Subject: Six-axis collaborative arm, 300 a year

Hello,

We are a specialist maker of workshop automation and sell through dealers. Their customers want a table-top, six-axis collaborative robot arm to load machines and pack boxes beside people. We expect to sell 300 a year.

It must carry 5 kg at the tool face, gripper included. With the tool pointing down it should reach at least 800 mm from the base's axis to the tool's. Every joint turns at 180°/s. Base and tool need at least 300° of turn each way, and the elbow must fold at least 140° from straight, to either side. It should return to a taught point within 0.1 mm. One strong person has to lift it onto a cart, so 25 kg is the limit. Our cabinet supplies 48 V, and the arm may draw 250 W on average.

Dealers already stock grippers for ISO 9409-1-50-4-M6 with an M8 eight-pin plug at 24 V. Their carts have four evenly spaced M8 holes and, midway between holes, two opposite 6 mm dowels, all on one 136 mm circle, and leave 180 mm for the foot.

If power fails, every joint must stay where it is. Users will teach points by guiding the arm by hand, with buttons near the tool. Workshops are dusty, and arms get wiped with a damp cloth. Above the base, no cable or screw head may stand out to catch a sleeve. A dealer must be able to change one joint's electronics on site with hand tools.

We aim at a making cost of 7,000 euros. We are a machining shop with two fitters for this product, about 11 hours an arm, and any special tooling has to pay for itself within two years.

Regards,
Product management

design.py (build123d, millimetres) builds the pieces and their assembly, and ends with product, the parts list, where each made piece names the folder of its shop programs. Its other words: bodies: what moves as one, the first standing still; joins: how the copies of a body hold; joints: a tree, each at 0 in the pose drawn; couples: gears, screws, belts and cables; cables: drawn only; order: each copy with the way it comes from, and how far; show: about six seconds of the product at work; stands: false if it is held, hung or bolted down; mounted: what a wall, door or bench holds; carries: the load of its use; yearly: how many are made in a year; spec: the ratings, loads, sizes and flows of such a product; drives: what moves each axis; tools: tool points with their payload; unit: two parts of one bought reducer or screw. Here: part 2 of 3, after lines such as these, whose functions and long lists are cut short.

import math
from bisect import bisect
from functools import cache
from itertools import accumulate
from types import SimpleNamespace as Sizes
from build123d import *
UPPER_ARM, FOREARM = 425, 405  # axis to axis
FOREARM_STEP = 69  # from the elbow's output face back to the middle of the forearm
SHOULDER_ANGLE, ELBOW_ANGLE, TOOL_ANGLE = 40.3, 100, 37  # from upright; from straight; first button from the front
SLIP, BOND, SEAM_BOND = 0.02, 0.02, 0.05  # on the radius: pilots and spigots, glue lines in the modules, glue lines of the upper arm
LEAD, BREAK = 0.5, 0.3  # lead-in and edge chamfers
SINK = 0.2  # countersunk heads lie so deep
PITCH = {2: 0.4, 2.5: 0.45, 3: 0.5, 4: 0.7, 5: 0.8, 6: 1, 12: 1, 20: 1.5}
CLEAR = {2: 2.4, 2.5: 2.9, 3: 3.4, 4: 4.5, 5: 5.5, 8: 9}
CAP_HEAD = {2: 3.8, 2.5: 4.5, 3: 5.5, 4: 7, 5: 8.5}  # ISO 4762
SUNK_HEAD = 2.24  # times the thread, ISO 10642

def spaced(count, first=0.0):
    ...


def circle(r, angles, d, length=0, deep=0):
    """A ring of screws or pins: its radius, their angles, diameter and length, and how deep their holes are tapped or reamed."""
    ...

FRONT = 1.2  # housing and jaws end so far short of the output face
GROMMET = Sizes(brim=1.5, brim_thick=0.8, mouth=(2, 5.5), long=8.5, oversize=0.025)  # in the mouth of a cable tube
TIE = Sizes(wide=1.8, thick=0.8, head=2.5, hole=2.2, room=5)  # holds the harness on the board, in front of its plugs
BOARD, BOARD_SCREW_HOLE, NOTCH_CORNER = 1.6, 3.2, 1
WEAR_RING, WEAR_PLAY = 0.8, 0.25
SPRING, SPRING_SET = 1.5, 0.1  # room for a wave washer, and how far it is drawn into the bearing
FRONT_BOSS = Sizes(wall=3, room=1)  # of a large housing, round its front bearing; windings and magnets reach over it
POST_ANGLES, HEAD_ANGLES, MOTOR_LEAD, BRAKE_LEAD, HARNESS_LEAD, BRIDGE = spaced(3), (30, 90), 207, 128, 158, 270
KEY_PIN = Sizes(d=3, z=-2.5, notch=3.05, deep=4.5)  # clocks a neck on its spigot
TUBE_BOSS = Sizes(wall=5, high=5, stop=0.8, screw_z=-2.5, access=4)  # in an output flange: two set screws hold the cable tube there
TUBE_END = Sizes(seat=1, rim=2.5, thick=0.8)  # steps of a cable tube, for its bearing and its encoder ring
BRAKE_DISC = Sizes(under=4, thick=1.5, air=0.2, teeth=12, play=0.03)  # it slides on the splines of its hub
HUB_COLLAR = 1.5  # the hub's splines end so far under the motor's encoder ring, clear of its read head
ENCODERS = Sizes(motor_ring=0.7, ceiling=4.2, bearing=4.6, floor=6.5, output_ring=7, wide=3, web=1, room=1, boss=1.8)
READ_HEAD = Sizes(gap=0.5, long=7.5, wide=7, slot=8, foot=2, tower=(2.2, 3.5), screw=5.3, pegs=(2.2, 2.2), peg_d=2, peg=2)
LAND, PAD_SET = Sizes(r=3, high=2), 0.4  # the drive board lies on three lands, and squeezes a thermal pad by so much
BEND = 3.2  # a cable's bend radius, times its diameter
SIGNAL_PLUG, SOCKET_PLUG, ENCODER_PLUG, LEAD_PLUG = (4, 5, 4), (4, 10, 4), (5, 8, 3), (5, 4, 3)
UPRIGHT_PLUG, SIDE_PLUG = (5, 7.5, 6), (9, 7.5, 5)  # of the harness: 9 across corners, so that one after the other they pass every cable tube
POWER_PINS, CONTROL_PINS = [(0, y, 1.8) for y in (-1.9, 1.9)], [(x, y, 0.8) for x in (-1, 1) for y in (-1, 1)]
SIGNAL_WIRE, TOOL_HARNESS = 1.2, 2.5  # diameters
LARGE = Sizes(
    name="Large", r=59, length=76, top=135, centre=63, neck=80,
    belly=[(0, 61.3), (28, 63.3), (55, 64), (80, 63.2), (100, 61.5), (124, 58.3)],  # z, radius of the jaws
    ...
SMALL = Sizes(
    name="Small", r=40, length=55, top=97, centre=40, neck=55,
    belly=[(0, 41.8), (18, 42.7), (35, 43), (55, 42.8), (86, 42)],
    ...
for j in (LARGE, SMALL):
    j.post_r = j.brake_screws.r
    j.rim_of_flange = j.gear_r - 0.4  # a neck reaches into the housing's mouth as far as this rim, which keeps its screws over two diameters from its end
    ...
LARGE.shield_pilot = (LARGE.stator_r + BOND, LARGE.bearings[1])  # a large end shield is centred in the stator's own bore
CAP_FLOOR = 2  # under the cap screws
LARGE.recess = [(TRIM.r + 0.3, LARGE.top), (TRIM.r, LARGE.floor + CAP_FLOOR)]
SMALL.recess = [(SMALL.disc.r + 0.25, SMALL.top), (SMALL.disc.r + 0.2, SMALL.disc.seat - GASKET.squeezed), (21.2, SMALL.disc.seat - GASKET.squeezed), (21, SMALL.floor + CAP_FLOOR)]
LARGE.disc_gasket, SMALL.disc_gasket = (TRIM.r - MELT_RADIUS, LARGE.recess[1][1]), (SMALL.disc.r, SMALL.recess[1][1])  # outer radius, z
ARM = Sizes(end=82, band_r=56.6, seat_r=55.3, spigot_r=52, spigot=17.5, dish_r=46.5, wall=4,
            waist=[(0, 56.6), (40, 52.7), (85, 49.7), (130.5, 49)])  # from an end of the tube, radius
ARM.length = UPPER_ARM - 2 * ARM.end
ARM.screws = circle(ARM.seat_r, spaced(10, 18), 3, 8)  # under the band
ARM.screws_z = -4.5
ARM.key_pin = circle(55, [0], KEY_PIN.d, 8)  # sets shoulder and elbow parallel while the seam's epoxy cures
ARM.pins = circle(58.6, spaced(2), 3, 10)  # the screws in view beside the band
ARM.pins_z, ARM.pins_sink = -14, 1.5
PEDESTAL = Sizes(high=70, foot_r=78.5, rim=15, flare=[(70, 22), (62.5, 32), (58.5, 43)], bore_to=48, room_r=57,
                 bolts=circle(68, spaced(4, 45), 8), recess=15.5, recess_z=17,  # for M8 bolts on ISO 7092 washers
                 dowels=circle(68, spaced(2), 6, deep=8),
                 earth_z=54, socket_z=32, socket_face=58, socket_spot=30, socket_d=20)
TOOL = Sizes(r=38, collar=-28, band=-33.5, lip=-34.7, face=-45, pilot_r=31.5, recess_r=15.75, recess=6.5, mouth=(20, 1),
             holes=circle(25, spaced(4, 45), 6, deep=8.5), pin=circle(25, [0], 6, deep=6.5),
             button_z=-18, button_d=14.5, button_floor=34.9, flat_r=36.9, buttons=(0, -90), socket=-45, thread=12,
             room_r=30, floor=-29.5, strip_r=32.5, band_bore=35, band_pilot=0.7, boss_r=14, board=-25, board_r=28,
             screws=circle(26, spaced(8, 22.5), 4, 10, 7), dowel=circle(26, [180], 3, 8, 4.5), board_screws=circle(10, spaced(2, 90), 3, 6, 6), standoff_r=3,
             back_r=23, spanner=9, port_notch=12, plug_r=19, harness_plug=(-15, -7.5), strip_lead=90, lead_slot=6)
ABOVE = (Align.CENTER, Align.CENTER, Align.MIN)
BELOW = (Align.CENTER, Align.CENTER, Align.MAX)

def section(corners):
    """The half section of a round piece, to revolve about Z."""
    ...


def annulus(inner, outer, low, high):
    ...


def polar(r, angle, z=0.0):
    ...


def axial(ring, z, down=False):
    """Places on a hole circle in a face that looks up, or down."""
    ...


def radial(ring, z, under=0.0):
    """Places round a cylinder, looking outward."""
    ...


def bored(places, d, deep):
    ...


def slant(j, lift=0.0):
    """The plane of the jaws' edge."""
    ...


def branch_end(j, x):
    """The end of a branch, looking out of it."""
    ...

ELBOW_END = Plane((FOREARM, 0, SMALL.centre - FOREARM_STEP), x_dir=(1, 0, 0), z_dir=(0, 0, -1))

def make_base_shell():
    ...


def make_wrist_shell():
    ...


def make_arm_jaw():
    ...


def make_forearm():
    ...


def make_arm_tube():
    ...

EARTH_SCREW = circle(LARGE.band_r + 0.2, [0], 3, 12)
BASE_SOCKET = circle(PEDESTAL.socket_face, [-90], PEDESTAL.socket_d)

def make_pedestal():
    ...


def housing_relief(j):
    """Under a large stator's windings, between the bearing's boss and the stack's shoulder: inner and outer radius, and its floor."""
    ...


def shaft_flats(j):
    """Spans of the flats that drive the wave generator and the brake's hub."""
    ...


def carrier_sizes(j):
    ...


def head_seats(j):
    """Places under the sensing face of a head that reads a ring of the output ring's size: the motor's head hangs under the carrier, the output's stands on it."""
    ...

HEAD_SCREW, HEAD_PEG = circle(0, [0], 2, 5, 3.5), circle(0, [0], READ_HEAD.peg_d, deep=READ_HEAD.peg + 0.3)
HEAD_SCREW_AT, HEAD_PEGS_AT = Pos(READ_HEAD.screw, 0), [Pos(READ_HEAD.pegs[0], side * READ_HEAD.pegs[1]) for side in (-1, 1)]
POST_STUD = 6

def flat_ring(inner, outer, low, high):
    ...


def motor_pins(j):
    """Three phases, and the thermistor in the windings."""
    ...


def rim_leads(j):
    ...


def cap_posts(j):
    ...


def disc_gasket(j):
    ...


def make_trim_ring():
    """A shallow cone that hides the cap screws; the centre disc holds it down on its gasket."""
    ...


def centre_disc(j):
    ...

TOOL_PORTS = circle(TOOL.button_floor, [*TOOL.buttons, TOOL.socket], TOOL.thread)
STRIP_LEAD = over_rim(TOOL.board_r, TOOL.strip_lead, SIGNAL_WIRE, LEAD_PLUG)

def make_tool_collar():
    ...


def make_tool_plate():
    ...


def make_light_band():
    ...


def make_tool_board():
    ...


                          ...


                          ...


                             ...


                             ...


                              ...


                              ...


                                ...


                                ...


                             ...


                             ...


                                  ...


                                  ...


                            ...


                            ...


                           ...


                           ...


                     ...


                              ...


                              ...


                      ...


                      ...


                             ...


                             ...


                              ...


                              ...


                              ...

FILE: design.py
def make_small_disc_gasket(): return disc_gasket(SMALL)
def make_large_centre_disc(): return centre_disc(LARGE)
def make_small_centre_disc(): return centre_disc(SMALL)


# ---------------------------------------------------------------- bought units
def ring_groove(size, z, way):
    """A face groove that squeezes an O-ring (bore, cord) by a fifth."""
    middle, cord = (size[0] + size[1]) / 2, size[1]
    return annulus(middle - 0.65 * cord, middle + 0.65 * cord, z, z + way * 0.8 * cord)


def race(j, shift):
    """The V of the crossed rollers, from the front to the back."""
    r, z = j.race_r + shift, (j.gear[0] + j.gear[1] - 3) / 2
    return [(r, z - j.roller), (r - j.roller, z), (r, z + j.roller)]


def flexspline(j):
    """The reducer's fixed part: hat-shaped flexspline, outer ring and rollers."""
    (low, high), thin = j.gear, 0.4
    with BuildPart() as part:
        revolve(section([(j.gear_r, low), (j.gear_r, high, BREAK), (j.flex_r - thin, high), (j.flex_r - thin, j.cam[0]), (j.flex_r, j.cam[0]), (j.flex_r, high - 2.4),
                         (j.race_r, high - 2.4), *reversed(race(j, 0)), (j.race_r, low)]), Axis.Z)
        revolve(ring_groove(j.gear_ring, high, -1), Axis.Z, mode=Mode.SUBTRACT)
        bored(axial(j.gear_screws, high), CLEAR[j.gear_screws.d], high - low)
    return part.part


def circular_spline(j):
    """The reducer's output: circular spline and inner ring."""
    (low, high), teeth, race_r = j.gear, j.flex_r + 0.05, j.race_r - 0.05
    with BuildPart() as part:
        revolve(section([(j.pilot_r, j.web, BREAK), (j.spline_r, j.web, BREAK), (j.spline_r, low), (race_r, low), *race(j, -0.05), (race_r, high - 3), (teeth + 1.5, high - 3),
                         (teeth + 1.5, low), (teeth, low), (teeth, j.web + j.pilot + 0.3), (j.pilot_r, j.web + j.pilot + 0.3)]), Axis.Z)
        revolve(ring_groove(j.spline_ring, j.web, 1), Axis.Z, mode=Mode.SUBTRACT)
        bored(axial(j.flange_screws, j.web, down=True), j.flange_screws.d, j.flange_screws.deep)
    return part.part


def add_flat(j, low, high):
    """The flat in a hub's bore."""
    with Locations((j.flat + SLIP, 0, low)):
        Box(1, 1.6 * math.sqrt(j.nose_r ** 2 - j.flat ** 2) + 1.5, high - low, align=(Align.MIN, Align.CENTER, Align.MIN))


def wave_generator(j):
    with BuildPart() as part:
        with BuildSketch(Plane.XY.offset(j.cam[0])):
            Ellipse(j.flex_r - 0.45, 0.98 * j.flex_r - 0.45)
        extrude(amount=j.gear[0] - j.cam[0])
        revolve(annulus(0, 1.35 * j.nose_r, j.gear[0], j.cam[1]), Axis.Z)
        revolve(section([(0, 0), (j.nose_r, 0), (j.nose_r, j.cam[1] - BREAK), (j.nose_r + BREAK, j.cam[1]), (0, j.cam[1])]), Axis.Z, mode=Mode.SUBTRACT)
        add_flat(j, j.nose, shaft_flats(j)[0][1] - LEAD)
    return part.part


def stator(j):
    """A laminated ring with 18 wound teeth."""
    (low, high), bore, yoke = j.stator, j.rotor_r + 0.4, j.stator_r - 2.5
    with BuildPart() as part:
        revolve(section([(yoke, low), (j.stator_r, low, BREAK), (j.stator_r, high), (yoke, high)]), Axis.Z)
        revolve(annulus(bore, yoke, (low + high - j.stack) / 2, (low + high + j.stack) / 2), Axis.Z)
        with BuildSketch(Plane.XY.offset(j.windings[0])):
            with PolarLocations(bore + 1, 18, MOTOR_LEAD):
                Polygon((0, -0.15 * bore), (yoke - bore - 0.5, -0.15 * yoke), (yoke - bore - 0.5, 0.15 * yoke), (0, 0.15 * bore), align=None)
            Circle(yoke, mode=Mode.INTERSECT)
        extrude(amount=j.windings[1] - j.windings[0])
    return part.part


def rotor(j):
    """A steel hub with 16 magnets. A large one's rim reaches forward over the housing's front boss."""
    with BuildPart() as part:
        with BuildSketch(Plane.XY.offset(j.magnets[0])):
            Circle(j.rotor_r)
            Circle(j.rotor_seat, mode=Mode.SUBTRACT)
            with PolarLocations(j.rotor_r, 16):
                Rectangle(0.18 * j.rotor_r, 0.06 * j.rotor_r, mode=Mode.SUBTRACT)
        extrude(amount=j.magnets[1] - j.magnets[0])
        if j is LARGE:
            revolve(annulus(0, housing_relief(j)[0] + FRONT_BOSS.room, j.magnets[0], j.rotor[0]), Axis.Z, mode=Mode.SUBTRACT)
        chamfer(part.edges().filter_by(GeomType.CIRCLE).group_by(Edge.radius)[0], BREAK)
    return part.part


def brake(j):
    """Coil, springs, armature and end plate; it lifts off over the motor's encoder ring."""
    (low, high), bore, b = j.brake, j.hub[1] + 0.4, BRAKE_DISC
    front, back = high - b.under - b.air, high - b.under + b.thick + b.air
    with BuildPart() as part:
        revolve(section([(bore, low), (j.brake_r, low, LEAD), (j.brake_r, high, LEAD), (bore, high), (bore, back), (j.disc_r + 0.4, back), (j.disc_r + 0.4, front), (bore, front)]), Axis.Z)
        bored(axial(j.brake_screws, high), CLEAR[j.brake_screws.d], high - low)
    return part.part


def add_splines(j, play=0.0, mode=Mode.ADD):
    root, tip = j.hub
    Circle(root + play, mode=mode)
    with PolarLocations(root - 1, BRAKE_DISC.teeth):
        Rectangle(tip - root + 1 + play, 0.25 * root + 2 * play, align=(Align.MIN, Align.CENTER), mode=mode)


def brake_hub(j):
    """On the shaft's flat; a plain collar at its back is the seat of the motor's encoder ring."""
    low = j.brake[0] + 1
    with BuildPart() as part:
        with BuildSketch(Plane.XY.offset(low)):
            add_splines(j)
            Circle(j.nose_r, mode=Mode.SUBTRACT)
        extrude(amount=j.rings[0] - low)
        add_flat(j, shaft_flats(j)[1][0] + LEAD, j.rings[0])
        revolve(annulus(j.ring_r[0], j.disc_r, j.rings[0] - HUB_COLLAR, j.rings[0]), Axis.Z, mode=Mode.SUBTRACT)
    return part.part


def brake_disc(j):
    """It floats along the hub, so that the armature clamps it against the end plate and both its faces rub."""
    with BuildPart() as part:
        with BuildSketch(Plane.XY.offset(j.brake[1] - BRAKE_DISC.under)):
            Circle(j.disc_r)
            add_splines(j, BRAKE_DISC.play, Mode.SUBTRACT)
        extrude(amount=BRAKE_DISC.thick)
    return part.part


def thermal_pad(j):
    """Between the encoder carrier and the board, under the bridge."""
    c = carrier_sizes(j)
    with BuildPart() as part:
        with Locations(Rot(0, 0, BRIDGE) * Pos((c.rooms[1] + c.r - 0.5) / 2, 0, c.top)):
            Box(*j.pad, LAND.high + PAD_SET, align=ABOVE)
    return part.part


def bearing_ring(size, outer):
    """The inner ring carries the balls, which run in the outer ring's groove."""
    bore, outside, wide = size
    split, ball = bore / 2 + 0.325 * (outside - bore) / 2 + 0.04 * outer, wide / 4
    groove = [(split, wide), (split, wide / 2 + ball), (split + ball, wide / 2), (split, wide / 2 - ball), (split, 0)]
    with BuildPart() as part:
        revolve(section(groove + ([(outside / 2, 0, BREAK), (outside / 2, wide, BREAK)] if outer else [(bore / 2, 0, BREAK), (bore / 2, wide, BREAK)])), Axis.Z)
    return part.part


def lip_seal(size):
    shaft, case, wide = size[0] / 2, size[1] / 2, size[2]
    with BuildPart() as part:
        revolve(section([(case, 0), (case, wide, BREAK), (shaft + 0.5, wide), (shaft - 0.05, 0.3 * wide), (shaft + 0.6, 0.2 * wide), (shaft + 1, wide - 0.8), (case - 0.7, wide - 0.8), (case - 0.7, 0)]), Axis.Z)
    return part.part


def wave_washer(j):
    """Three waves, as pressed between the rear bearing and the end shield."""
    bore, outside, thick, _ = j.washer
    rise = (SPRING + SPRING_SET - thick) / 2
    edges = [Edge.make_spline([polar(d / 2, a, rise * (1 + math.cos(math.radians(3 * a))) - SPRING_SET) for a in spaced(24)], periodic=True) for d in (bore, outside)]
    with BuildPart() as part:
        extrude(Face.make_surface_from_curves(*edges), thick, dir=(0, 0, 1))
    return part.part


def grommet(j, cable_d):
    """Split, it closes round the threaded harness and is pushed into the tube, so that no twist reaches a plug."""
    g, brim_r, outer = GROMMET, j.tube_bore + GROMMET.brim, j.tube_bore * (1 + GROMMET.oversize)
    with BuildPart() as part:
        revolve(section([(cable_d / 2, g.mouth[1] - g.brim_thick), (cable_d / 2 + g.mouth[0], -g.brim_thick), (brim_r, -g.brim_thick, BREAK), (brim_r, 0), (outer, 0),
                         (outer, g.long, LEAD), (cable_d / 2, g.long, LEAD)]), Axis.Z)
    return part.part


HARNESS_Z = BOARD + SIDE_PLUG[2] / 2 + 0.4  # where the harness enters its plugs, over the board's underside


def cable_tie(j, cable_d):
    """Over the harness and through two holes of the board, whose underside is z = 0."""
    half, top = j.harness / 2, HARNESS_Z + cable_d / 2
    with BuildPart() as part:
        with BuildSketch(Plane.YZ):
            for more, mode in ((TIE.thick, Mode.ADD), (0, Mode.SUBTRACT)):
                with Locations((0, top - half)):
                    Circle(half + more, mode=mode)
                with Locations((0, -more)):
                    Rectangle(2 * (half + more), top - half + more, align=(Align.CENTER, Align.MIN), mode=mode)
        extrude(amount=TIE.wide / 2, both=True)
        with Locations((0, half + 0.1, BOARD + 0.2)):
            Box(TIE.head, TIE.head, TIE.head, align=(Align.CENTER, Align.MIN, Align.MIN))
    return part.part


def o_ring(size):
    with BuildPart() as part:
        Torus((size[0] + size[1]) / 2, size[1] / 2)
    return part.part


def motor_ring(j):
    with BuildPart() as part:
        revolve(section([(j.flat, 0, 0.2), (j.ring_r[0], 0), (j.ring_r[0], ENCODERS.wide), (j.flat, ENCODERS.wide)]), Axis.Z)
    return part.part


def output_ring(j):
    """A steel cup with the track on its rim, which stands round the bearing's boss."""
    e, bore, inside = ENCODERS, j.tube_r + TUBE_END.seat, carrier_sizes(j).boss_r + 0.5
    with BuildPart() as part:
        revolve(section([(inside, 0), (j.ring_r[1], 0), (j.ring_r[1], e.wide), (bore, e.wide, 0.2), (bore, e.wide - e.web), (inside, e.wide - e.web)]), Axis.Z)
    return part.part


def read_head(nose):
    """Two pegs locate it and a screw holds it; its sensing face lies at x = -nose."""
    h = READ_HEAD
    with BuildPart() as part:
        with Locations((-nose, 0)):
            Box(h.long + nose, h.wide, h.foot, align=(Align.MIN, Align.CENTER, Align.MIN))
            Box(h.tower[0], h.wide, h.tower[1], align=(Align.MIN, Align.CENTER, Align.MIN))
        with Locations(*HEAD_PEGS_AT):
            Cylinder(h.peg_d / 2 - 0.01, h.peg, align=BELOW)
        bored([HEAD_SCREW_AT * Pos(0, 0, h.foot)], CLEAR[HEAD_SCREW.d], h.foot)
    return part.part


def connector(size):
    """A socket with its plug in it, standing on z = 0; the rib is the plug's key and latch."""
    deep, wide, high = size
    with BuildPart() as part:
        Box(deep - 0.6, wide, high, align=ABOVE)
        with Locations((0.3, 0, 0.3 * high)):
            Box(deep - 0.6, 0.3 * wide, 0.7 * high, align=ABOVE)
    return part.part


def post(length):
    with BuildPart() as part:
        with BuildSketch():
            RegularPolygon(2.75, 6, major_radius=False)
        extrude(amount=length)
        Cylinder(1.5, POST_STUD, align=BELOW)
        bored([Pos(0, 0, length)], 3, min(length - 1, POST_STUD))
    return part.part


def screw(kind, d, length):
    """ISO 4762, ISO 7380 or ISO 10642, with its hexagon socket."""
    head, top, key = {
        4762: ([(d / 2, 0), (CAP_HEAD[d] / 2, 0), (CAP_HEAD[d] / 2, d, 0.1 * d)], d, {2: 1.5, 2.5: 2, 3: 2.5, 4: 3, 5: 4}[d]),
        7380: ([(d / 2, 0), (0.95 * d, 0), (0.95 * d, 0.1 * d), (0.75 * d, 0.38 * d), (0.42 * d, 0.55 * d)], 0.55 * d, 2),
        10642: ([(d / 2, -0.62 * d), (SUNK_HEAD * d / 2, 0)], 0, 2 if d == 3 else 2.5)}[kind]
    with BuildPart() as part:
        revolve(section([(0, -length), (d / 2, -length, 0.12 * d), *head, (0, top)]), Axis.Z)
        with BuildSketch(Plane.XY.offset(top)):
            RegularPolygon(key / 2, 6, major_radius=False)
        extrude(amount=-0.42 * d, mode=Mode.SUBTRACT)
    return part.part


def set_screw(d, length):
    """ISO 4026, its top at z = 0."""
    with BuildPart() as part:
        revolve(section([(0, -length), (d / 2, -length, d / 6), (d / 2, 0, 0.1 * d), (0, 0)]), Axis.Z)
        with BuildSketch():
            RegularPolygon(d / 4, 6, major_radius=False)
        extrude(amount=-2, mode=Mode.SUBTRACT)
    return part.part


def dowel(d, length):
    with BuildPart() as part:
        revolve(section([(0, 0), (d / 2, 0, 0.1 * d), (d / 2, length, 0.1 * d), (0, length)]), Axis.Z)
    return part.part


PORT_THREAD = 5  # of the buttons and the tool socket


def add_port(face):
    """A button or the tool socket: its head with the corners face, its thread, and behind that a hexagon, by which it is tightened from inside the collar."""
    head_r = TOOL.button_d / 2 - 0.2
    revolve(section([(0, -PORT_THREAD), (TOOL.thread / 2, -PORT_THREAD), (TOOL.thread / 2, 0), (head_r, 0), (head_r, 2), *face]), Axis.Z)
    extrude(Plane.XY.offset(-PORT_THREAD) * Face(Wire.make_polygon([polar(TOOL.spanner / math.sqrt(3), a) for a in spaced(6)])), TOOL.button_floor - TOOL.back_r - PORT_THREAD, dir=-Z)


def button():
    with BuildPart() as part:
        add_port([(6.4, 2), (4.6, 0.6), (4.2, 0.6), (4.2, 2.4, 0.6), (0, 2.4)])
    return part.part


def tool_socket():
    """M8, eight contacts (IEC 61076-2-104)."""
    with BuildPart() as part:
        add_port([(4, 2), (4, -3), (2.8, -3), (2.8, 1.5), (0, 1.5)])
        bored([Pos(0, 0, 1.5), *axial(circle(1.8, spaced(7), 0), 1.5)], 0.7, 4)
    return part.part


BASE_SOCKET_BACK = 16


def base_socket():
    """Eight contacts: the three rails, ground, earth and the bus."""
    with BuildPart() as part:
        revolve(section([(0, -BASE_SOCKET_BACK), (8, -BASE_SOCKET_BACK), (8, -9), (10, -9), (10, 0), (12, 0), (12, 3), (10.5, 3), (10.5, 14, LEAD), (8.5, 14), (8.5, 4), (0, 4)]), Axis.Z)
        with Locations((0, 0, 4), *axial(circle(5.5, spaced(7), 0), 4)):
            Cylinder(1, 7, align=ABOVE)
    return part.part


EARTH_BLOCK = 7


def earth_terminal():
    """Lies against the pedestal's bore."""
    with BuildPart() as part:
        Cylinder(LARGE.spigot_r, 8)
        with Locations((LARGE.spigot_r - EARTH_BLOCK, 0, 0)):
            Box(10, 10, 8, align=(Align.MIN, Align.CENTER, Align.CENTER), mode=Mode.INTERSECT)
        bored(radial(EARTH_SCREW, 0), EARTH_SCREW.d, 20)
    return part.part


# ---------------------------------------------------------------- where the links stand
X, Y, Z = Vector(1, 0, 0), Vector(0, 1, 0), Vector(0, 0, 1)
ALONG_ARM, ALONG_FOREARM = Z.rotate(Axis.X, SHOULDER_ANGLE), Z.rotate(Axis.X, SHOULDER_ANGLE + ELBOW_ANGLE)
SHOULDER = Vector(-LARGE.neck, 0, PEDESTAL.high + LARGE.centre)
ELBOW = SHOULDER + ALONG_ARM * UPPER_ARM
WRIST_1 = ELBOW + ALONG_FOREARM * FOREARM + X * FOREARM_STEP
WRIST_2 = WRIST_1 - X * (SMALL.centre + SMALL.neck)
WRIST_3 = WRIST_2 - Y * (SMALL.centre + SMALL.neck)
MODULE = [Plane(at, x_dir=branch, z_dir=to_cap).location for at, branch, to_cap in (
    (Z * PEDESTAL.high, -X, Z), (SHOULDER, ALONG_ARM, -X), (ELBOW, -ALONG_ARM, -X),
    (WRIST_1 - X * SMALL.centre, -ALONG_FOREARM, X), (WRIST_2 - Y * SMALL.centre, X, Y), (WRIST_3 - Z * SMALL.centre, Y, Z))]
OUTPUT = [MODULE[0], MODULE[0] * branch_end(LARGE, LARGE.neck).location, MODULE[3] * ELBOW_END.location,
          MODULE[4] * branch_end(SMALL, SMALL.neck).location, MODULE[5] * branch_end(SMALL, SMALL.neck).location, MODULE[5] * Rot(0, 0, 180 - TOOL_ANGLE)]
FOOT = MODULE[0] * Pos(0, 0, -PEDESTAL.high)
AXES = [Sizes(name=name, j=j, at=MODULE[k], out=OUTPUT[k], body=body, driven=driven, rotor=f"{name} rotor", inverted=k < 2) for k, (name, j, body, driven) in enumerate((
    ("base", LARGE, "turret", "pedestal"), ("shoulder", LARGE, "upper arm", "turret"), ("elbow", LARGE, "upper arm", "forearm"),
    ("wrist 1", SMALL, "forearm", "first wrist"), ("wrist 2", SMALL, "first wrist", "second wrist"), ("wrist 3", SMALL, "second wrist", "tool")))]

for a in AXES:  # the harness in its tube is thinner from the elbow on, and thinnest to the tool
    a.harness_name, a.harness = {"elbow": ("Elbow", SMALL.harness), "wrist 3": ("Tool", TOOL_HARNESS)}.get(a.name, (a.j.name, a.j.harness))

PLACES, BODIES, JOINS, ORDER, CABLES = {}, {"pedestal": []}, [], [], []


def spot(frame, point):
    return [round(v, 3) for v in (frame * Pos(point)).position]


def way(frame, direction=Z):
    return [round(v, 6) for v in (frame * Pos(direction)).position - frame.position]


def place(piece, body, *where):
    """Places copies of a piece on a body, and gives their names."""
    first = len(PLACES.setdefault(piece, []))
    PLACES[piece] += where
    names = [f"{piece}-{first + k + 1}" for k in range(len(where))]
    BODIES.setdefault(body, []).extend(names)
    return names


def fit(piece, body, where, come, travel, join=None):
    """Places copies that go in together, and gives their step."""
    names = place(piece, body, *(where if isinstance(where, list) else [where]))
    JOINS.extend([name, *join] for name in names if join)
    return {"put": names, "from": come, "travel": travel}


def drive_in(kind, ring, body, frame, places):
    """The steps for a ring of screws: one, if they are parallel."""
    piece = f"{ {4026: 'Set', 4762: 'Cap', 7380: 'Button head', 10642: 'Countersunk'}[kind]} screw M{ring.d}x{ring.length}"
    ways = {}
    for p in places:
        ways.setdefault(tuple(way(frame * p)), []).append(frame * p)
    return [fit(piece, body, where, list(come), ring.length + 4) for come, where in ways.items()]


def group(name, steps, come, travel):
    return [{"group": name, "steps": steps}, {"put": [f"@{name}"], "from": come, "travel": travel}]


def harness_plugs(name, kind, at):
    """The power and the control connector of a harness section, side by side."""
    aside = SIDE_PLUG[1] / 2 + 0.1
    return {f"{name} power": (f"{kind} power connector", at * Pos(0, -aside), POWER_PINS), f"{name} control": (f"{kind} control connector", at * Pos(0, aside), CONTROL_PINS)}


def plug_places(j):
    """The drive board's connectors, in the board's frame: piece, place and through-hole pins. All but the branch's are plugged from above, with the board in place."""
    leads = rim_leads(j)
    return {**harness_plugs("tube", "Side", Rot(0, 0, HARNESS_LEAD + 180) * Pos(-j.tie_r - (TIE.room + SIDE_PLUG[0]) / 2, 0, BOARD)),
            **harness_plugs("branch", "Upright", Pos(j.plug_x, 0) * Rot(180, 0, 0)),
            "motor": (f"{j.name} motor connector", leads["motor"].plug, motor_pins(j)), "brake": ("Lead connector", leads["brake"].plug, []),
            **{name: ("Encoder connector", leads[name].plug, []) for name in ("motor encoder", "output encoder")}}


def tool_plug_places():
    """The tool board's connectors, all on top."""
    t = TOOL
    return {"harness": ("Side control connector", Pos(*t.harness_plug, BOARD) * Rot(0, 0, 90), CONTROL_PINS), "strip": ("Lead connector", STRIP_LEAD.plug, []),
            **{name: ("Socket connector" if name == "socket" else "Signal connector", Rot(0, 0, a) * Pos(t.plug_r, 0, BOARD), [])
               for name, a in zip(("button 1", "button 2", "socket"), TOOL_PORTS.angles)}}


def board_steps(name, piece, body, frame, plugs):
    steps = [{"put": (board := place(piece, body, frame))}]
    steps += [fit(plug, body, frame * p, way(frame * p), 10, (board[0], "solder")) for plug, p, _ in plugs.values()]
    return group(name, steps, way(frame), 60)


def key_pin_step(ring, body, frame, host):
    return fit(f"Dowel pin {ring.d}x{ring.length}", body, frame * radial(ring, KEY_PIN.z, ring.length)[0], way(frame, X), 12, (host, "press"))

def module_steps(a):
    """One joint module, from the bare housing to the thermal pad under its board."""
    j, at, out, n = a.j, a.at, a.out, a.j.name
    back, front, lift = way(at), way(at, -Z), lambda z: at * Pos(0, 0, z)
    [housing_], [shaft], [carrier] = place(f"{n} housing", a.body, at), place(f"{n} motor shaft", a.rotor, at), place(f"{n} encoder carrier", a.body, at)
    [flange], [tube] = place(f"{n} output flange", a.driven, out), place(f"{n} cable tube", a.driven, out)

    rotor_steps = [{"put": [shaft]}, (magnets := fit(f"{n} rotor", a.rotor, at, back, j.length, (shaft, "glue")))]
    for z, come in zip(j.bearings, (front, back)):
        rotor_steps.append(fit(f"{n} bearing inner ring", a.rotor, lift(z), come, j.r, (shaft, "press")))
        rotor_steps[-1]["put"] += place(f"{n} bearing outer ring", a.body, lift(z))
    JOINS.append([rotor_steps[2]["put"][1], housing_, "glue"])  # the front bearing takes the wave generator's thrust both ways; the rear one floats

    carrier_steps = [{"put": [carrier]}]
    for kind, seat in zip(("Motor", "Output"), head_seats(j)):
        carrier_steps += [fit(f"{kind} read head", a.body, at * seat, way(at * seat), 15), *drive_in(4762, HEAD_SCREW, a.body, at, [seat * HEAD_SCREW_AT * Pos(0, 0, READ_HEAD.foot)])]

    bearing = lift(j.brake[1] + ENCODERS.bearing)  # its outer ring floats in the carrier
    tube_steps = [{"put": [tube]}, fit(f"{n} output encoder ring", a.driven, lift(j.rings[1]), front, j.top, (tube, "glue")),
                  fit(f"{n} tube bearing inner ring", a.driven, bearing, front, j.top, (tube, "press"))]
    tube_steps[-1]["put"] += place(f"{n} tube bearing outer ring", a.body, bearing)

    steps = [{"put": [housing_]}, (coils := fit(f"{n} stator", a.body, at, back, 30, (housing_, "glue"))),
             fit(f"Dowel pin {j.dowels.d}x{j.dowels.length}", a.body, [at * p for p in axial(j.dowels, j.length - j.dowels.deep)], back, 12, (housing_, "press")),
             *group(f"{a.name} rotor", rotor_steps, back, j.length),
             fit(f"{n} wave washer", a.body, lift(j.bearings[1] + j.bearing[2]), back, 30),
             fit(f"{n} end shield", a.body, at, back, 40),
             *drive_in(10642, j.shield_screws, a.body, at, axial(j.shield_screws, j.ledge[0] - SINK)),
             fit(f"{n} shaft seal", a.body, lift(j.gear[1]), front, 45, (housing_, "press")),
             fit(f"{n} reducer O-ring", a.body, lift(j.gear[1] - 0.4 * j.gear_ring[1]), front, 45),
             (gear := fit(f"{n} flexspline", a.body, at, front, 45))]
    gear["put"] += place(f"{n} circular spline", a.driven, out) + place(f"{n} wave generator", a.rotor, at)
    JOINS.append([gear["put"][2], shaft, "press"])
    steps += [*drive_in(4762, j.gear_screws, a.body, at, axial(j.gear_screws, j.gear[0], down=True)),
              fit(f"{n} tube seal", a.rotor, lift(j.cam[0]), front, 20, (gear["put"][2], "press")),
              fit(f"{n} flange O-ring", a.driven, lift(j.web + 0.4 * j.spline_ring[1]), front, 20),
              *group(f"{a.name} output", [{"put": [flange]}, key_pin_step(j.key_pin, a.driven, out, flange)], front, 20),
              *drive_in(4762, j.flange_screws, a.driven, out, axial(j.flange_screws, 0, down=True)),
              fit(f"{n} brake hub", a.rotor, at, back, 30, (shaft, "glue")),
              fit(f"{n} motor encoder ring", a.rotor, lift(j.rings[0]), back, 15, (shaft, "glue")),
              (stop := fit(f"{n} brake", a.body, at, back, 30))]
    stop["put"] += place(f"{n} brake disc", a.rotor, at)
    steps += [*group(f"{a.name} encoders", carrier_steps, back, 15),
              *drive_in(4762, j.brake_screws, a.body, at, axial(j.brake_screws, j.brake_seat)),
              *group(f"{a.name} tube", tube_steps, back, j.top),  # its seat in the flange is closed with a sealant that stays soft
              *drive_in(4026, j.set_screws, a.driven, out, radial(j.set_screws, TUBE_BOSS.screw_z, SLIP)),
              fit(f"{a.harness_name} grommet", a.driven, out * Pos(0, 0, -TUBE_BOSS.high), front, 20, (tube, "press")),
              fit(f"{n} thermal pad", a.body, at, back, 15, (carrier, "glue"))]
    a.housing, a.motor, a.gear = housing_, [coils["put"][0], magnets["put"][0]], [gear["put"][2], gear["put"][0 if a.inverted else 1]]
    return group(f"{a.name} module", steps, front, j.top)


def gripped_steps(a, shell):
    """A white link with the module screwed into its jaws."""
    j, [a.shell] = a.j, place(shell, a.body, a.at)
    return [{"put": [a.shell]}, *module_steps(a), *drive_in(4762, j.jaw_screws, a.body, a.at, axial(j.jaw_screws, j.ledge[1]))]


def wear_ring_step(a, come):
    return fit(f"{a.j.name} wear ring", a.driven, a.out * Pos(0, 0, FRONT - WEAR_RING), come, 20)


def band_step(piece, body, where):
    return {"put": place(piece, body, where), "in_place": "opened"}


def neck_steps(a):
    """Screws a neck to an output flange, and pulls the band over the screws."""
    j = a.j
    steps = drive_in(10642, j.neck_screws, a.driven, a.out, radial(j.neck_screws, j.neck_z, SINK))
    return [*steps, band_step(f"{j.name} gap band", a.driven, a.out)]


def cap_steps(a):
    j, back = a.j, way(a.at)
    steps = board_steps(f"{a.name} board", f"{j.name} drive board", a.body, a.at * Pos(0, 0, j.board), plug_places(j))
    [board], [tie] = steps[0]["steps"][0]["put"], place(f"{a.harness_name} cable tie", a.body, a.at * Rot(0, 0, HARNESS_LEAD) * Pos(j.tie_r, 0, j.board))
    JOINS.append([tie, board, "tie"])
    steps = [*steps, {"put": [tie], "in_place": "tied"},
             fit(f"Post M3x{j.post}", a.body, [a.at * p for p in axial(cap_posts(j), j.board + BOARD)], back, 15),
             fit(f"{j.name} cap gasket", a.body, a.at * slant(j).location, back, j.r, (a.shell, "glue")),
             fit(f"{j.name} tail gasket", a.body, a.at * Pos(0, 0, j.length), back, j.r, (a.housing, "glue")),
             (lid := fit(f"{j.name} cap", a.body, a.at, back, j.r)),
             *drive_in(7380, cap_posts(j), a.body, a.at, axial(cap_posts(j), j.floor + CAP_FLOOR)),
             fit(f"{j.name} disc gasket", a.body, a.at * Pos(0, 0, j.disc_gasket[1]), back, 15, (lid["put"][0], "glue"))]
    if j is LARGE:
        steps.append(fit("Black ring" if a.name == "base" else "Blue ring", a.body, a.at, back, 15))
    return [*steps, fit(f"{j.name} centre disc", a.body, a.at, back, 15, (lid["put"][0], "snap"))]


def seam(a):
    return a.at * branch_end(LARGE, ARM.end).location


def arm_seam_steps(a):
    """The seam is bonded for good, and screwed as well: the epoxy carries the 184 N m of bending at 1.2 MPa."""
    end = seam(a)
    JOINS.append([ARM_TUBE, a.shell, "glue"])
    return [*drive_in(10642, ARM.pins, a.body, end, radial(ARM.pins, ARM.pins_z, ARM.pins_sink)),
            *drive_in(10642, ARM.screws, a.body, end, radial(ARM.screws, ARM.screws_z, SINK)),
            band_step("Arm band", a.body, end)]


def tool_steps():
    t, at = TOOL, OUTPUT[5]
    up, [plate], [collar] = way(at), place("Tool plate", "tool", at), place("Tool collar", "tool", at)
    lit = [{"put": [collar]}, fit("Light strip", "tool", at, way(at, -Z), 10, (collar, "glue")), fit("Light band", "tool", at, way(at, -Z), 10),
           *[fit(piece, "tool", at * p, way(at * p), 20) for piece, p in zip(("Button", "Button", "Tool socket"), radial(TOOL_PORTS, t.button_z))]]
    return [{"put": [plate]}, fit(f"Dowel pin {t.dowel.d}x{t.dowel.length}", "tool", at * axial(t.dowel, t.band - t.dowel.deep)[0], up, 10, (plate, "press")),
            *group("collar", lit, up, 20), *drive_in(4762, t.screws, "tool", at, axial(t.screws, t.floor)),
            *board_steps("tool board", "Tool board", "tool", at * Pos(0, 0, t.board), tool_plug_places()),
            *drive_in(7380, t.board_screws, "tool", at, axial(t.board_screws, t.board + BOARD))]


BASE, SHOULDER_AXIS, ELBOW_AXIS, *WRISTS = AXES
SOCKET_AT = FOOT * radial(BASE_SOCKET, PEDESTAL.socket_z)[0]
ORDER += [{"put": place("Pedestal", "pedestal", FOOT)}, fit("Base socket", "pedestal", SOCKET_AT, way(SOCKET_AT), 30),
          fit("Earth terminal", "pedestal", FOOT * Pos(0, 0, PEDESTAL.earth_z), way(FOOT), 30),
          *drive_in(10642, EARTH_SCREW, "pedestal", FOOT, radial(EARTH_SCREW, PEDESTAL.earth_z, SINK))]
for a, shell in ((BASE, "Base shell"), (SHOULDER_AXIS, "Arm jaw")):
    ORDER += [*group(a.name, [*gripped_steps(a, shell), wear_ring_step(a, way(a.at, -Z))], way(a.at), 30), *neck_steps(a)]
[ARM_TUBE] = place("Arm tube", "upper arm", seam(SHOULDER_AXIS))
ORDER += [*group("arm tube", [{"put": [ARM_TUBE]}, *[key_pin_step(ARM.key_pin, "upper arm", seam(a), ARM_TUBE) for a in (SHOULDER_AXIS, ELBOW_AXIS)]], way(MODULE[1], X), 30),
          *arm_seam_steps(SHOULDER_AXIS),
          *group("elbow", gripped_steps(ELBOW_AXIS, "Arm jaw"), way(MODULE[1], X), 30), *arm_seam_steps(ELBOW_AXIS)]
for a, before, shell in zip(WRISTS, AXES[2:], ("Forearm", "Wrist shell", "Wrist shell")):
    ORDER += [wear_ring_step(before, way(before.at, -Z)), *group(a.name, gripped_steps(a, shell), way(before.at, -Z), 30), *neck_steps(before)]
ORDER += [wear_ring_step(AXES[5], way(MODULE[5], -Z)), *group("tool unit", tool_steps(), way(MODULE[5], -Z), 30), *neck_steps(AXES[5])]
for a in AXES:
    ORDER += cap_steps(a)


# ---------------------------------------------------------------- cables
def run(body, frame, *points):
    """Points of a cable, each with its direction, in a piece's frame."""
    return [[body, spot(frame, p), way(frame, Vector(d).normalized())] for p, d in points]


def backward(points):
    return [[body, p, [-v for v in d]] for body, p, d in reversed(points)]


def tube_run(a):
    """From the grommet through the cable tube and under the tie to the connectors on top of the board; it lies slack in the tube, where it twists."""
    j = a.j
    bend, z, slack = j.tie_r - TIE.room / 2, j.board + HARNESS_Z, j.tube_bore - a.harness / 2 - 0.5
    return run(a.driven, a.at, ((0, 0, GROMMET.long - TUBE_BOSS.high), Z)) + run(
        a.body, a.at * Rot(0, 0, HARNESS_LEAD), ((-slack, 0, (z - bend) / 2), Z), ((0, 0, z - bend), Z), ((bend, 0, z), X), ((bend + TIE.room + 0.3, 0, z), X))


def swerve(start, end):
    """The points of an S-bend between two places where a cable runs along Z."""
    half = (end - start) / 2
    along = Z if half.Z > 0 else -Z
    return (start, along), (start + half, (2 * half.X * abs(half.Z), 0, (half.Z ** 2 - half.X ** 2) * along.Z)), (end, along)


def branch_run(a):
    """From the connector under the board, between the ledges and out along the branch, with a loop of slack: the board lifts off the carrier's lands to reach that plug."""
    j = a.j
    bend, x, inward = BEND * j.harness, j.r + j.harness / 2 + 0.3, 0.6  # the loop is drawn in a little, clear of the branch's wall
    loop = [((x, y, j.centre - down), to) for y, down, to in ((-inward, bend - inward, -Z), (bend - inward, 2 * bend - inward, Y), (2 * bend - inward, bend - inward, Z), (bend, 0, -Y))]
    return run(a.body, a.at, *swerve(Vector(j.plug_x, 0, j.board - UPRIGHT_PLUG[2]), Vector(x, 0, j.centre + bend)), *loop, ((x + bend, 0, j.centre), X))


def rim_run(body, frame, z, lead, *before):
    """A lead up to a board whose underside lies at z, through its notch and into its socket."""
    return run(body, frame * Rot(0, 0, lead.angle), *before, (lead.rise + Z * z, Z), (lead.end + Z * z, -X))


def outward(start, lead, z):
    """The points of a lead that leaves its unit along X, and turns up under its notch."""
    bend = min(lead.rise.X - start.X - 0.5, lead.rise.Z + z - start.Z - 0.05)
    return (start, X), ((lead.rise.X - bend, 0, start.Z), X), ((lead.rise.X, 0, start.Z + bend), Z)


def tool_loop():
    """From the tool board once round the collar to the grommet: 75 long, so that the tool unit is plugged while it hangs clear of its flange."""
    bend, (x, y), top = BEND * TOOL_HARNESS, TOOL.harness_plug, -TUBE_BOSS.high - GROMMET.brim_thick
    z, low = top - bend, TOOL.board + HARNESS_Z
    return run("tool", OUTPUT[5], ((x, y + SIDE_PLUG[0] / 2, low), Y), ((x, 2 * bend - 11, low + 1), (0, 1, 0.25)), ((x + 11, 2 * bend, z - 1.5), (1, 0, 0.2)), ((bend, 2 * bend, z), X),
               ((2 * bend, bend, z), -Y), ((bend, 0, z), -X), ((0, 0, top), Z))


def cable(d, points, finish="black rubber"):
    CABLES.append({"d": d, "finish": finish, "through": points})


socket_back = PEDESTAL.socket_face - BASE_SOCKET_BACK
cable(LARGE.harness, run("pedestal", FOOT, ((0, -socket_back, PEDESTAL.socket_z), Y), ((0, -22, PEDESTAL.socket_z), Y), ((0, 0, PEDESTAL.socket_z + 22), Z)) + tube_run(BASE))
cable(2, run("pedestal", FOOT, ((5, -socket_back, PEDESTAL.socket_z + 3), Y), ((25, -20, 43), (1, 1, 0.8)), ((47, -5, PEDESTAL.earth_z), Y)), "green rubber")
cable(LARGE.harness, branch_run(BASE) + tube_run(SHOULDER_AXIS))
cable(LARGE.harness, branch_run(SHOULDER_AXIS) + backward(branch_run(ELBOW_AXIS)))
cable(SMALL.harness, branch_run(WRISTS[0]) + run("forearm", MODULE[3], ((FOREARM - 55, 0, SMALL.centre), X), ((FOREARM, 0, SMALL.centre - 55), -Z)) + tube_run(ELBOW_AXIS))
for a, before in zip(WRISTS[1:], WRISTS):
    cable(SMALL.harness, branch_run(a) + tube_run(before))
cable(TOOL_HARNESS, tool_loop() + tube_run(AXES[5]))
for a in AXES:
    j, leads = a.j, rim_leads(a.j)
    motor, clear = leads["motor"], Vector(j.lead_r, 0, j.ledge[0] + 1)
    cable(j.lead, rim_run(a.body, a.at, j.board, motor, ((j.lead_r, 0, j.windings[1]), Z), *swerve(clear, motor.rise + Z * j.board)[:2]), "orange rubber")
    cable(SIGNAL_WIRE, rim_run(a.body, a.at, j.board, leads["brake"], *outward(Vector(j.brake_r, 0, sum(j.brake) / 2), leads["brake"], j.board)), "red rubber")
    for name, seat in zip(("motor encoder", "output encoder"), head_seats(j)):
        start = Vector(j.ring_r[1] + READ_HEAD.gap + READ_HEAD.long, 0, (seat * Pos(0, 0, READ_HEAD.foot / 2)).position.Z)
        cable(SIGNAL_WIRE, rim_run(a.body, a.at, j.board, leads[name], *outward(start, leads[name], j.board)), "grey rubber")
for angle in TOOL_PORTS.angles:
    top, bend = TOOL.board + BOARD + SIGNAL_PLUG[2], TOOL.back_r - TOOL.plug_r
    cable(SIGNAL_WIRE, run("tool", OUTPUT[5] * Rot(0, 0, angle), ((TOOL.back_r, 0, top + bend), -X), ((TOOL.plug_r, 0, top), -Z)), "grey rubber")
cable(SIGNAL_WIRE, rim_run("tool", OUTPUT[5], TOOL.board, STRIP_LEAD, ((TOOL.strip_r, 0, TOOL.band + 1.5), -X),
                           ((STRIP_LEAD.rise.X, 0, TOOL.band + 1.5 + TOOL.strip_r - STRIP_LEAD.rise.X - 0.5), Z)), "grey rubber")


# ---------------------------------------------------------------- the list of pieces
WHITE, BLACK, BAND_GREY = "#e9e9ec paint", "#121214 plastic", "#c4c4c8 plastic"
FOAM = ("foam", "black rubber")
CASTING, BAR, FLANGE_BAR, SHAFT_STEEL, ACETAL = "aluminium A356", "aluminium 6061-T6", "aluminium 7075-T6", "alloy steel 42CrMo4", "acetal (POM)"


def made(name, material, finish, **more):
    return {name: {"folder": name.lower().replace(" ", "_"), "material": material, "finish": finish, **more}}


def thread(d, start, end, male=False):
    return {"male": male, "d": d, "pitch": PITCH[d], "from": list(start), "to": list(end)}


def threads(ring, z, deep):
    return [thread(ring.d, polar(ring.r, a, z), polar(ring.r, a, z + deep)) for a in ring.angles]


def unit(name, material, finish, grams, **more):
    return {"bought": name, "material": material, "finish": finish, "grams": grams, **more}


def module_pieces(j):
    n, g, large = j.name, j.grams, j is LARGE
    reducer = f"strain wave reducer size {j.size}, 100:1, hollow hat type with crossed roller bearing, {j.rated} N m on average, {j.peak} N m at start and stop"
    motor, stop = f"frameless motor {j.motor}, with thermistor", f"spring-applied brake {j.holds} N m, 48 V"
    seal = lambda size: unit("rotary shaft seal {}x{}x{} NBR".format(*size), "rubber NBR", "black rubber", size[1] / 10)
    ring = lambda k, kind: unit(f"magnetic encoder ring {2 * j.ring_r[k]:g}, {kind}", "stainless steel 430", "blackened steel", g.rings[k])
    ball = lambda grams: unit("ball bearing 6806-2RS, 30x42x7", "bearing steel 100Cr6", "steel", grams) if large else {"bought": "BEARING 6803"}
    thin = lambda k: unit("ball bearing {}-2RS, {}x{}x{}".format(6704 if large else 6701, *j.tube_bearing), "bearing steel 100Cr6", "steel", g.tube_bearing[k])
    return {
        **made(f"{n} housing", BAR, "#161618 paint"), **made(f"{n} end shield", BAR, "aluminium"), **made(f"{n} motor shaft", SHAFT_STEEL, "blackened steel"),
        **made(f"{n} output flange", FLANGE_BAR, "aluminium"), **made(f"{n} cable tube", SHAFT_STEEL, "blackened steel"), **made(f"{n} encoder carrier", BAR, "aluminium"),
        **made(f"{n} wear ring", ACETAL, BLACK),
        **made(f"{n} gap band", "rubber EPDM", BAND_GREY), **made(f"{n} drive board", "FR4", "green plastic"), **made(f"{n} cap", "PC-ABS", BLACK),
        **made(f"{n} cap gasket", *FOAM), **made(f"{n} tail gasket", *FOAM), **made(f"{n} disc gasket", *FOAM), **made(f"{n} centre disc", "PC-ABS", BLACK),
        f"{n} flexspline": unit(reducer, "alloy steel 42CrMo4", "steel", g.flexspline),
        f"{n} circular spline": unit(reducer, "ductile iron", "steel", g.spline, threads=threads(j.flange_screws, j.web, j.flange_screws.deep)),
        f"{n} wave generator": unit(reducer, "bearing steel 100Cr6", "steel", g.cam),
        f"{n} stator": unit(motor, "electrical steel M270-35A", "copper", g.stator), f"{n} rotor": unit(motor, "mild steel S235", "steel", g.rotor),
        f"{n} brake": unit(stop, "mild steel S235", "zinc steel", g.brake), f"{n} brake hub": unit(stop, "steel C45", "blackened steel", g.hub),
        f"{n} brake disc": unit(stop, "phenolic laminate", "#5a4a3a plastic", g.disc),
        f"{n} bearing inner ring": ball(10), f"{n} bearing outer ring": ball(14), f"{n} tube bearing inner ring": thin(0), f"{n} tube bearing outer ring": thin(1),
        f"{n} thermal pad": unit("thermal gap pad {} x {}, 3 W/m K, self-adhesive".format(*j.pad), "silicone", "#7f93a8 rubber", 2 if large else 0.5),
        f"{n} wave washer": unit("wave spring washer {} x {} x {}, {} high when free".format(*j.washer), "spring steel", "steel", 1 if large else 0.2, flexible=True),
        f"{n} shaft seal": seal(j.seal), f"{n} tube seal": seal(j.nose_seal),
        f"{n} reducer O-ring": {"bought": "ORING {}x{}".format(*j.gear_ring)}, f"{n} flange O-ring": {"bought": "ORING {}x{}".format(*j.spline_ring)},
        f"{n} motor encoder ring": ring(0, "17 bit"), f"{n} output encoder ring": ring(1, "20 bit absolute"),
        f"{n} motor connector": unit(f"keyed right-angle connector, 3 poles {25 if large else 8} A and 2 signal poles, socket and plug", "PA6", "yellow plastic", 3 if large else 1)}


def harness_connectors(kind, form):
    return {f"{kind} power connector": unit(f"keyed {form} connector, 2 poles, 20 A, socket and latching plug", "PA6", "yellow plastic", 1),
            f"{kind} control connector": unit(f"keyed {form} connector, 4 poles, 3 A, socket and latching plug", "PA6", "black plastic", 0.5)}


def harness_pieces(a):
    return {f"{a.harness_name} grommet": unit(f"split strain relief grommet, hole {2 * a.j.tube_bore:g}, cable {a.harness:g}", "rubber NBR", "black rubber", a.j.tube_bore ** 2 / 50),
            f"{a.harness_name} cable tie": unit(f"cable tie {TIE.wide} x 70", "PA6", "white plastic", 0.1, flexible=True)}


def standard_pieces():
    """Screws, dowels and posts, by the sizes in their names."""
    norms = {"Set screw": "ISO4026", "Cap screw": "ISO4762", "Button head screw": "ISO7380", "Countersunk screw": "ISO10642", "Dowel pin": "ISO2338"}
    pieces = {name: {"bought": name.replace(kind, norm), **({"finish": "zinc steel"} if kind == "Countersunk screw" else {})} for name in PLACES for kind, norm in norms.items() if name.startswith(kind)}
    for length in (LARGE.post, SMALL.post):
        ends = [thread(3, (0, 0, 0), (0, 0, -POST_STUD), True), thread(3, (0, 0, length), (0, 0, max(1, length - POST_STUD)))]
        pieces[f"Post M3x{length}"] = unit(f"hexagon spacer M3 x {length}, male-female", "brass C360", "brass", length / 5, threads=ends)
    return pieces


def copies(piece, shape):
    return [where * shape for where in PLACES[piece]]


if __name__ == "__main__":
    L, S = LARGE, SMALL
    assembly = Compound(children=[
        *copies("Pedestal", make_pedestal()),  # Pedestal
        *copies("Base shell", make_base_shell()),  # Base shell
        *copies("Arm jaw", make_arm_jaw()),  # Arm jaw
        *copies("Arm tube", make_arm_tube()),  # Arm tube
        *copies("Arm band", make_arm_band()),  # Arm band
        *copies("Forearm", make_forearm()),  # Forearm
        *copies("Wrist shell", make_wrist_shell()),  # Wrist shell
        *copies("Large housing", make_large_housing()),  # Large housing
        *copies("Large end shield", make_large_end_shield()),  # Large end shield
        *copies("Large motor shaft", make_large_motor_shaft()),  # Large motor shaft
        *copies("Large output flange", make_large_output_flange()),  # Large output flange
        *copies("Large cable tube", make_large_cable_tube()),  # Large cable tube
        *copies("Large encoder carrier", make_large_encoder_carrier()),  # Large encoder carrier
        *copies("Large wear ring", make_large_wear_ring()),  # Large wear ring
        *copies("Large gap band", make_large_gap_band()),  # Large gap band
        *copies("Large drive board", make_large_drive_board()),  # Large drive board
        *copies("Large cap", make_large_cap()),  # Large cap
        *copies("Large cap gasket", make_large_cap_gasket()),  # Large cap gasket
        *copies("Large tail gasket", make_large_tail_gasket()),  # Large tail gasket
        *copies("Large disc gasket", make_large_disc_gasket()),  # Large disc gasket
        *copies("Large centre disc", make_large_centre_disc()),  # Large centre disc
        *copies("Large flexspline", flexspline(L)),  # Large flexspline
        *copies("Large circular spline", circular_spline(L)),  # Large circular spline
        *copies("Large wave generator", wave_generator(L)),  # Large wave generator
        *copies("Large stator", stator(L)),  # Large stator
        *copies("Large rotor", rotor(L)),  # Large rotor
        *copies("Large brake", brake(L)),  # Large brake
        *copies("Large brake disc", brake_disc(L)),  # Large brake disc
        *copies("Large brake hub", brake_hub(L)),  # Large brake hub
        *copies("Large thermal pad", thermal_pad(L)),  # Large thermal pad
        *copies("Large tube bearing inner ring", bearing_ring(L.tube_bearing, False)),  # Large tube bearing inner ring
        *copies("Large tube bearing outer ring", bearing_ring(L.tube_bearing, True)),  # Large tube bearing outer ring
        *copies("Large bearing inner ring", bearing_ring(L.bearing, False)),  # Large bearing inner ring
        *copies("Large bearing outer ring", bearing_ring(L.bearing, True)),  # Large bearing outer ring
        *copies("Large wave washer", wave_washer(L)),  # Large wave washer
        *copies("Large shaft seal", lip_seal(L.seal)),  # Large shaft seal
        *copies("Large tube seal", lip_seal(L.nose_seal)),  # Large tube seal
        *copies("Large grommet", grommet(L, L.harness)),  # Large grommet
        *copies("Large cable tie", cable_tie(L, L.harness)),  # Large cable tie
        *copies("Large reducer O-ring", o_ring(L.gear_ring)),  # Large reducer O-ring
        *copies("Large flange O-ring", o_ring(L.spline_ring)),  # Large flange O-ring
        *copies("Large motor encoder ring", motor_ring(L)),  # Large motor encoder ring
        *copies("Large output encoder ring", output_ring(L)),  # Large output encoder ring
        *copies("Large motor connector", connector(L.motor_plug)),  # Large motor connector
        *copies("Small housing", make_small_housing()),  # Small housing
        *copies("Small end shield", make_small_end_shield()),  # Small end shield
        *copies("Small motor shaft", make_small_motor_shaft()),  # Small motor shaft
        *copies("Small output flange", make_small_output_flange()),  # Small output flange
        *copies("Small cable tube", make_small_cable_tube()),  # Small cable tube
        *copies("Small encoder carrier", make_small_encoder_carrier()),  # Small encoder carrier
        *copies("Small wear ring", make_small_wear_ring()),  # Small wear ring
        *copies("Small gap band", make_small_gap_band()),  # Small gap band
        *copies("Small drive board", make_small_drive_board()),  # Small drive board
        *copies("Small cap", make_small_cap()),  # Small cap
        *copies("Small cap gasket", make_small_cap_gasket()),  # Small cap gasket
        *copies("Small tail gasket", make_small_tail_gasket()),  # Small tail gasket
        *copies("Small disc gasket", make_small_disc_gasket()),  # Small disc gasket
        *copies("Small centre disc", make_small_centre_disc()),  # Small centre disc
        *copies("Small flexspline", flexspline(S)),  # Small flexspline
        *copies("Small circular spline", circular_spline(S)),  # Small circular spline
        *copies("Small wave generator", wave_generator(S)),  # Small wave generator
        *copies("Small stator", stator(S)),  # Small stator
        *copies("Small rotor", rotor(S)),  # Small rotor
        *copies("Small brake", brake(S)),  # Small brake
        *copies("Small brake disc", brake_disc(S)),  # Small brake disc
        *copies("Small brake hub", brake_hub(S)),  # Small brake hub
        *copies("Small thermal pad", thermal_pad(S)),  # Small thermal pad
        *copies("Small tube bearing inner ring", bearing_ring(S.tube_bearing, False)),  # Small tube bearing inner ring
        *copies("Small tube bearing outer ring", bearing_ring(S.tube_bearing, True)),  # Small tube bearing outer ring
        *copies("Small bearing inner ring", bearing_ring(S.bearing, False)),  # Small bearing inner ring
        *copies("Small bearing outer ring", bearing_ring(S.bearing, True)),  # Small bearing outer ring
        *copies("Small wave washer", wave_washer(S)),  # Small wave washer
        *copies("Small shaft seal", lip_seal(S.seal)),  # Small shaft seal
        *copies("Small tube seal", lip_seal(S.nose_seal)),  # Small tube seal
        *copies("Small grommet", grommet(S, S.harness)),  # Small grommet
        *copies("Small cable tie", cable_tie(S, S.harness)),  # Small cable tie
        *copies("Small reducer O-ring", o_ring(S.gear_ring)),  # Small reducer O-ring
        *copies("Small flange O-ring", o_ring(S.spline_ring)),  # Small flange O-ring
        *copies("Small motor encoder ring", motor_ring(S)),  # Small motor encoder ring
        *copies("Small output encoder ring", output_ring(S)),  # Small output encoder ring
        *copies("Small motor connector", connector(S.motor_plug)),  # Small motor connector
        *copies("Blue ring", make_trim_ring()),  # Blue ring
        *copies("Black ring", make_trim_ring()),  # Black ring
        *copies("Tool collar", make_tool_collar()),  # Tool collar
        *copies("Tool plate", make_tool_plate()),  # Tool plate
        *copies("Light band", make_light_band()),  # Light band
        *copies("Tool board", make_tool_board()),  # Tool board
        *copies("Light strip", flat_ring(TOOL.strip_r + BOND, TOOL.strip_r + 1.4, TOOL.band + 0.3, TOOL.collar - 1.2)),  # Light strip
        *copies("Button", button()),  # Button
        *copies("Tool socket", tool_socket()),  # Tool socket
        *copies("Base socket", base_socket()),  # Base socket
        *copies("Earth terminal", earth_terminal()),  # Earth terminal
        *copies("Motor read head", read_head(L.ring_r[1] - L.ring_r[0])),  # Motor read head
        *copies("Output read head", read_head(0)),  # Output read head
        *copies("Elbow grommet", grommet(L, S.harness)),  # Elbow grommet
        *copies("Elbow cable tie", cable_tie(L, S.harness)),  # Elbow cable tie
        *copies("Tool grommet", grommet(S, TOOL_HARNESS)),  # Tool grommet
        *copies("Tool cable tie", cable_tie(S, TOOL_HARNESS)),  # Tool cable tie
        *copies("Side power connector", connector(SIDE_PLUG)),  # Side power connector
        *copies("Side control connector", connector(SIDE_PLUG)),  # Side control connector
        *copies("Upright power connector", connector(UPRIGHT_PLUG)),  # Upright power connector
        *copies("Upright control connector", connector(UPRIGHT_PLUG)),  # Upright control connector
        *copies("Lead connector", connector(LEAD_PLUG)),  # Lead connector
        *copies("Signal connector", connector(SIGNAL_PLUG)),  # Signal connector
        *copies("Socket connector", connector(SOCKET_PLUG)),  # Socket connector
        *copies("Encoder connector", connector(ENCODER_PLUG)),  # Encoder connector
        *copies("Button head screw M3x6", screw(7380, 3, 6)),  # Button head screw M3x6
        *copies("Cap screw M2.5x20", screw(4762, 2.5, 20)),  # Cap screw M2.5x20
        *copies("Cap screw M2x5", screw(4762, 2, 5)),  # Cap screw M2x5
        *copies("Cap screw M3x10", screw(4762, 3, 10)),  # Cap screw M3x10
        *copies("Cap screw M3x25", screw(4762, 3, 25)),  # Cap screw M3x25
        *copies("Cap screw M3x30", screw(4762, 3, 30)),  # Cap screw M3x30
        *copies("Cap screw M4x10", screw(4762, 4, 10)),  # Cap screw M4x10
        *copies("Cap screw M4x12", screw(4762, 4, 12)),  # Cap screw M4x12
        *copies("Cap screw M4x16", screw(4762, 4, 16)),  # Cap screw M4x16
        *copies("Cap screw M4x30", screw(4762, 4, 30)),  # Cap screw M4x30
        *copies("Cap screw M5x20", screw(4762, 5, 20)),  # Cap screw M5x20
        *copies("Countersunk screw M3x10", screw(10642, 3, 10)),  # Countersunk screw M3x10
        *copies("Countersunk screw M3x12", screw(10642, 3, 12)),  # Countersunk screw M3x12
        *copies("Countersunk screw M3x8", screw(10642, 3, 8)),  # Countersunk screw M3x8
        *copies("Countersunk screw M4x12", screw(10642, 4, 12)),  # Countersunk screw M4x12
        *copies("Set screw M3x5", set_screw(3, 5)),  # Set screw M3x5
        *copies("Dowel pin 3x10", dowel(3, 10)),  # Dowel pin 3x10
        *copies("Dowel pin 3x14", dowel(3, 14)),  # Dowel pin 3x14
        *copies("Dowel pin 3x8", dowel(3, 8)),  # Dowel pin 3x8
        *copies("Dowel pin 4x20", dowel(4, 20)),  # Dowel pin 4x20
        *copies("Post M3x12", post(12)),  # Post M3x12
        *copies("Post M3x8", post(8)),  # Post M3x8
    ])

TURN = [-360, 360]
FOLD = 160  # of the elbow, each way from straight; 2 degrees further the wrist meets the shoulder
PORT = [thread(TOOL.thread, (0, 0, 0), (0, 0, -PORT_THREAD), True)]
product = {
    "name": "Six-axis collaborative robot arm, 5 kg",
    "yearly": 300,
